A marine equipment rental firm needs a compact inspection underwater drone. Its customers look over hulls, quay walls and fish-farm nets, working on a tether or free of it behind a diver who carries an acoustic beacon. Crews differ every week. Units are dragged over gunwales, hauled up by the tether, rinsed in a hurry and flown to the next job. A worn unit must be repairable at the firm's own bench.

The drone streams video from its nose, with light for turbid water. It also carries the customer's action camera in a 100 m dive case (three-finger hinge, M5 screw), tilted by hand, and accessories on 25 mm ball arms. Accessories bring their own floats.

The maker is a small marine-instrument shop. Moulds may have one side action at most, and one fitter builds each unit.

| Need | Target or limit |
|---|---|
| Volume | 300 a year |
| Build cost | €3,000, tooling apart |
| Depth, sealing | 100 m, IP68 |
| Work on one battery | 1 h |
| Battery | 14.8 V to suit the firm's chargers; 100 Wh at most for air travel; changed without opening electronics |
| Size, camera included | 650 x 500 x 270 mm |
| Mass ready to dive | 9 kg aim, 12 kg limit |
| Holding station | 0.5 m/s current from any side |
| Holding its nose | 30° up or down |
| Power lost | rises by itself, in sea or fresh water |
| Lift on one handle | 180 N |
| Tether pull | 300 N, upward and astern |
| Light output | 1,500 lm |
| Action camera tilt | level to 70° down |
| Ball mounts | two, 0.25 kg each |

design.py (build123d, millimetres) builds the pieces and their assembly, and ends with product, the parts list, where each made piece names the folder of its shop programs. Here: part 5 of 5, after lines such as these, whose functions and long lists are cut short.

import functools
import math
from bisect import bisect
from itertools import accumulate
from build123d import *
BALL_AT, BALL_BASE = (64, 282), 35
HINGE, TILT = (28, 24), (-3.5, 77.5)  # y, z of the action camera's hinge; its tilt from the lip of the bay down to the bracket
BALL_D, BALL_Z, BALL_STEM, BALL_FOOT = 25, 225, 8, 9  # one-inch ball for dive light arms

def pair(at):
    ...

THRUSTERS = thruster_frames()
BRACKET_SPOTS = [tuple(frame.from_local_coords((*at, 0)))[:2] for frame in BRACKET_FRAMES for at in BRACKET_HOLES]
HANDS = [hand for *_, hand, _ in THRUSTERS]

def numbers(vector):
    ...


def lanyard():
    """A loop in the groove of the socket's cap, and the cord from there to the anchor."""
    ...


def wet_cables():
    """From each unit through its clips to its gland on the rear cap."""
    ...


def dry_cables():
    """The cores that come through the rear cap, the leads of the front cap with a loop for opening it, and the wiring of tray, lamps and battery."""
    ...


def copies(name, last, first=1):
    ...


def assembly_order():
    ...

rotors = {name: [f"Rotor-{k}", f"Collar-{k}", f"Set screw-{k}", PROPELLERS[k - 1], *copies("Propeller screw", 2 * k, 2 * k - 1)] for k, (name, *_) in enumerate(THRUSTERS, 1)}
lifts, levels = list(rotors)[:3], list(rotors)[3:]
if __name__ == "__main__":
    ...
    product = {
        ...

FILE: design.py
        "joins": [
            *([f"Bush-{j}", f"Motor base-{(j + 1) // 2}", "press"] for j in range(1, 15)),
            *([f"Dowel-{j}", f"Thruster bracket-{(j + 2) // 3}", "press"] for j in range(1, len(BRACKET_SPOTS) + 1)),
            *(join for k in range(1, 8) for join in ([f"Stator-{k}", f"Motor base-{k}", "glue"], [f"Speed controller-{k}", "Tray-1", "glue"])),
            *([name, "Lower shell-1", "press"] for name in copies("Insert", 8) + copies("Trim insert", 2)),
            *(join for k in (1, 2) for join in ([f"Hydrophone-{k}", "Lower shell-1", "glue"], [f"Ball pin-{k}", f"Ball mount-{k}", "glue"], [f"Lamp board-{k}", f"Lamp body-{k}", "glue"],
                                                [f"Emitter-{k}", f"Lamp body-{k}", "glue"], [f"Reflector-{k}", f"Emitter-{k}", "glue"], [f"Lamp potting-{k}", f"Lamp body-{k}", "glue"])),
            *(join for k in (1, 2) for join in ([f"Nose hydrophone-{k}", "Bay liner-1", "snap"], [f"Link socket-{k}", f"Wide clip-{k + 5}", "clamp"])),
            ["Buffer-1", "Lower shell-1", "glue"], ["Tray ring-1", "Tray-1", "glue"], ["Leak probe-1", "Tray ring-1", "glue"], ["Leak probe-2", "Rear cap-1", "glue"],
            ["Right handle-1", "Handle stem-1", "overmould"], ["Left handle-1", "Handle stem-2", "overmould"], ["Battery lid-1", "Upper shell-1", "snap"],
            ["Battery lid-1", "Battery case-1", "weld"],  # ultrasonic, a shear joint all round
            ["Camera-1", "Front cap-1", "glue"], ["Cells-1", "Battery case-1", "glue"], ["Front cell potting-1", "Battery case-1", "glue"], ["Rear cell potting-1", "Battery case-1", "glue"],
            ["Protection board-1", "Rear cell potting-1", "glue"],
            ["Filter frame-1", "Dive case-1", "press"], ["Red filter-1", "Filter frame-1", "press"],
        ],
        "joints": [*({"name": name, "type": "hinge", "on": "hull", "moves": name, "at": numbers(frame.origin), "axis": numbers(frame.z_dir)} for name, frame, *_ in THRUSTERS),
                   {"name": "camera tilt", "type": "hinge", "on": "hull", "moves": "action camera", "at": [0, *HINGE], "axis": [1, 0, 0], "range": list(TILT), "holds_by": ["Clevis-1", "Dive case-1"]}],
        "stops": [{"joint": "camera tilt", "at": at, "between": ["Dive case-1", other]} for at, other in zip(TILT, ("Lower shell-1", "Camera bracket-1"))],
        "drives": [{"joint": name, "by": [f"Stator-{k}", f"Rotor-{k}"], "rated": 0.35, "peak": 0.8, "speed": 22800} for k, name in enumerate(rotors, 1)],
        "tools": [{"on": f"Ball mount-{k}", "at": [*at, BALL_Z], "payload_kg": 0.25} for k, at in enumerate(pair(BALL_AT), 1)],
        # It displaces 10.1 litres, floats level and rises with 4.25 N in sea water and 1.8 N in fresh water, sealed floats counted; its centre of buoyancy lies 12.5 mm over its centre of mass.
        # The keel weight never comes off. A load on a ball mount brings its own float collar, as dive lights do (0.28 litres for 0.25 kg), so that it weighs nothing in water.
        # The trim weight is 0.45 N in water: with five more of them the drone would sink in fresh water.
        "balances": True,
        # Rails
        #   14.8 V, 27 A at most (30 A fuse; 13.5 A a cell): cells, protection board, two straps, wet-mate socket and pin, red cable 2 x 4 mm2, power board.
        #   The pack is live only while its latching switch is on and the dock's pin closes its pilot contact.
        #   14.8 V drive rail, 25 A: through the power board's shunt and its main MOSFETs, which start softly. The controller caps the sum of all drives at 25 A, and at 18 A after ten seconds.
        #   14.8 V, 2 A (4 A fuse): through the keyed grey link to the control board.
        #   14.8 V, 0.9 A to each lamp: an electronic fuse of its own on the control board, which latches off on a fault and which the controller switches.
        #   5 V, 3 A: converter on the control board, for the computer, modem, camera, sonar and depth sensor.
        #   3.3 V, 0.3 A: regulator on the control board, for the controller, the inertial sensor, the compass and the hydrophone receivers.
        # Loads
        #   Seven motors, 25 A peak: each its own 30 A speed controller and an unbroken black cable 3 x 1.5 mm2; no brakes or encoders, commutation is sensorless.
        #   Seven speed controllers: each a red and a black lead and a white pulse wire, soldered to the power board; the pulses come over the link.
        #   Two lamps, 14.8 V 0.62 A: black three-core cables with a dimming line, a current driver behind each emitter.
        #   Four hydrophones: receivers on the control board, blue screened cables. Compass: grey cable to the control board.
        #   Camera: grey cable to the control board, and a black lead from there to the computer's USB socket. Sonar and depth sensor: grey leads, through dividers to two serial ports. Tether: yellow cable to the modem.
        #   Two leak probes, one at each end of the hull's floor: white leads to the power board, and over the link to the controller. They are wet after 3 ml.
        # Stop: the battery switch cuts all rails; the controller stops the pulses and opens the main MOSFETs on a fault of a drive. On a leak, a lost link or a low pack it drives up to the surface.
        # The cores get their plugs once they are through: lamps JST GH of three ways, compass of four, tether of two, hydrophones JST PH, battery XT60, so none fits the socket of another kind.
        "cables": [*wet_cables(), *dry_cables(), *lanyard()],
        "order": assembly_order(),
        "show": [
            {"light": True, "seconds": 0.5},
            {"move": {name: hand * -1080 for name, hand in zip(lifts, HANDS)}, "seconds": 1.5, "steady": True},
            {"move": {name: turns * 360 for name, turns in zip(levels, (-4, 4, -4, 4))}, "seconds": 2, "steady": True},
            {"move": {name: turns * 360 for name, turns in zip(rotors, (1, -1, 1, 4, 4, 4, 4))}, "seconds": 2, "steady": True},
        ],
        "spec": {"size": [450, 550, 235], "grams": 9000, "volts": 14.8, "ip": 68, "run_hours": 1,
                 "loads": [{"on": "Right handle-1", "newtons": 180, "way": [0, 0, 1]}, {"on": "Anchor-1", "newtons": 300, "way": [0, 1, 1]}]},
    }
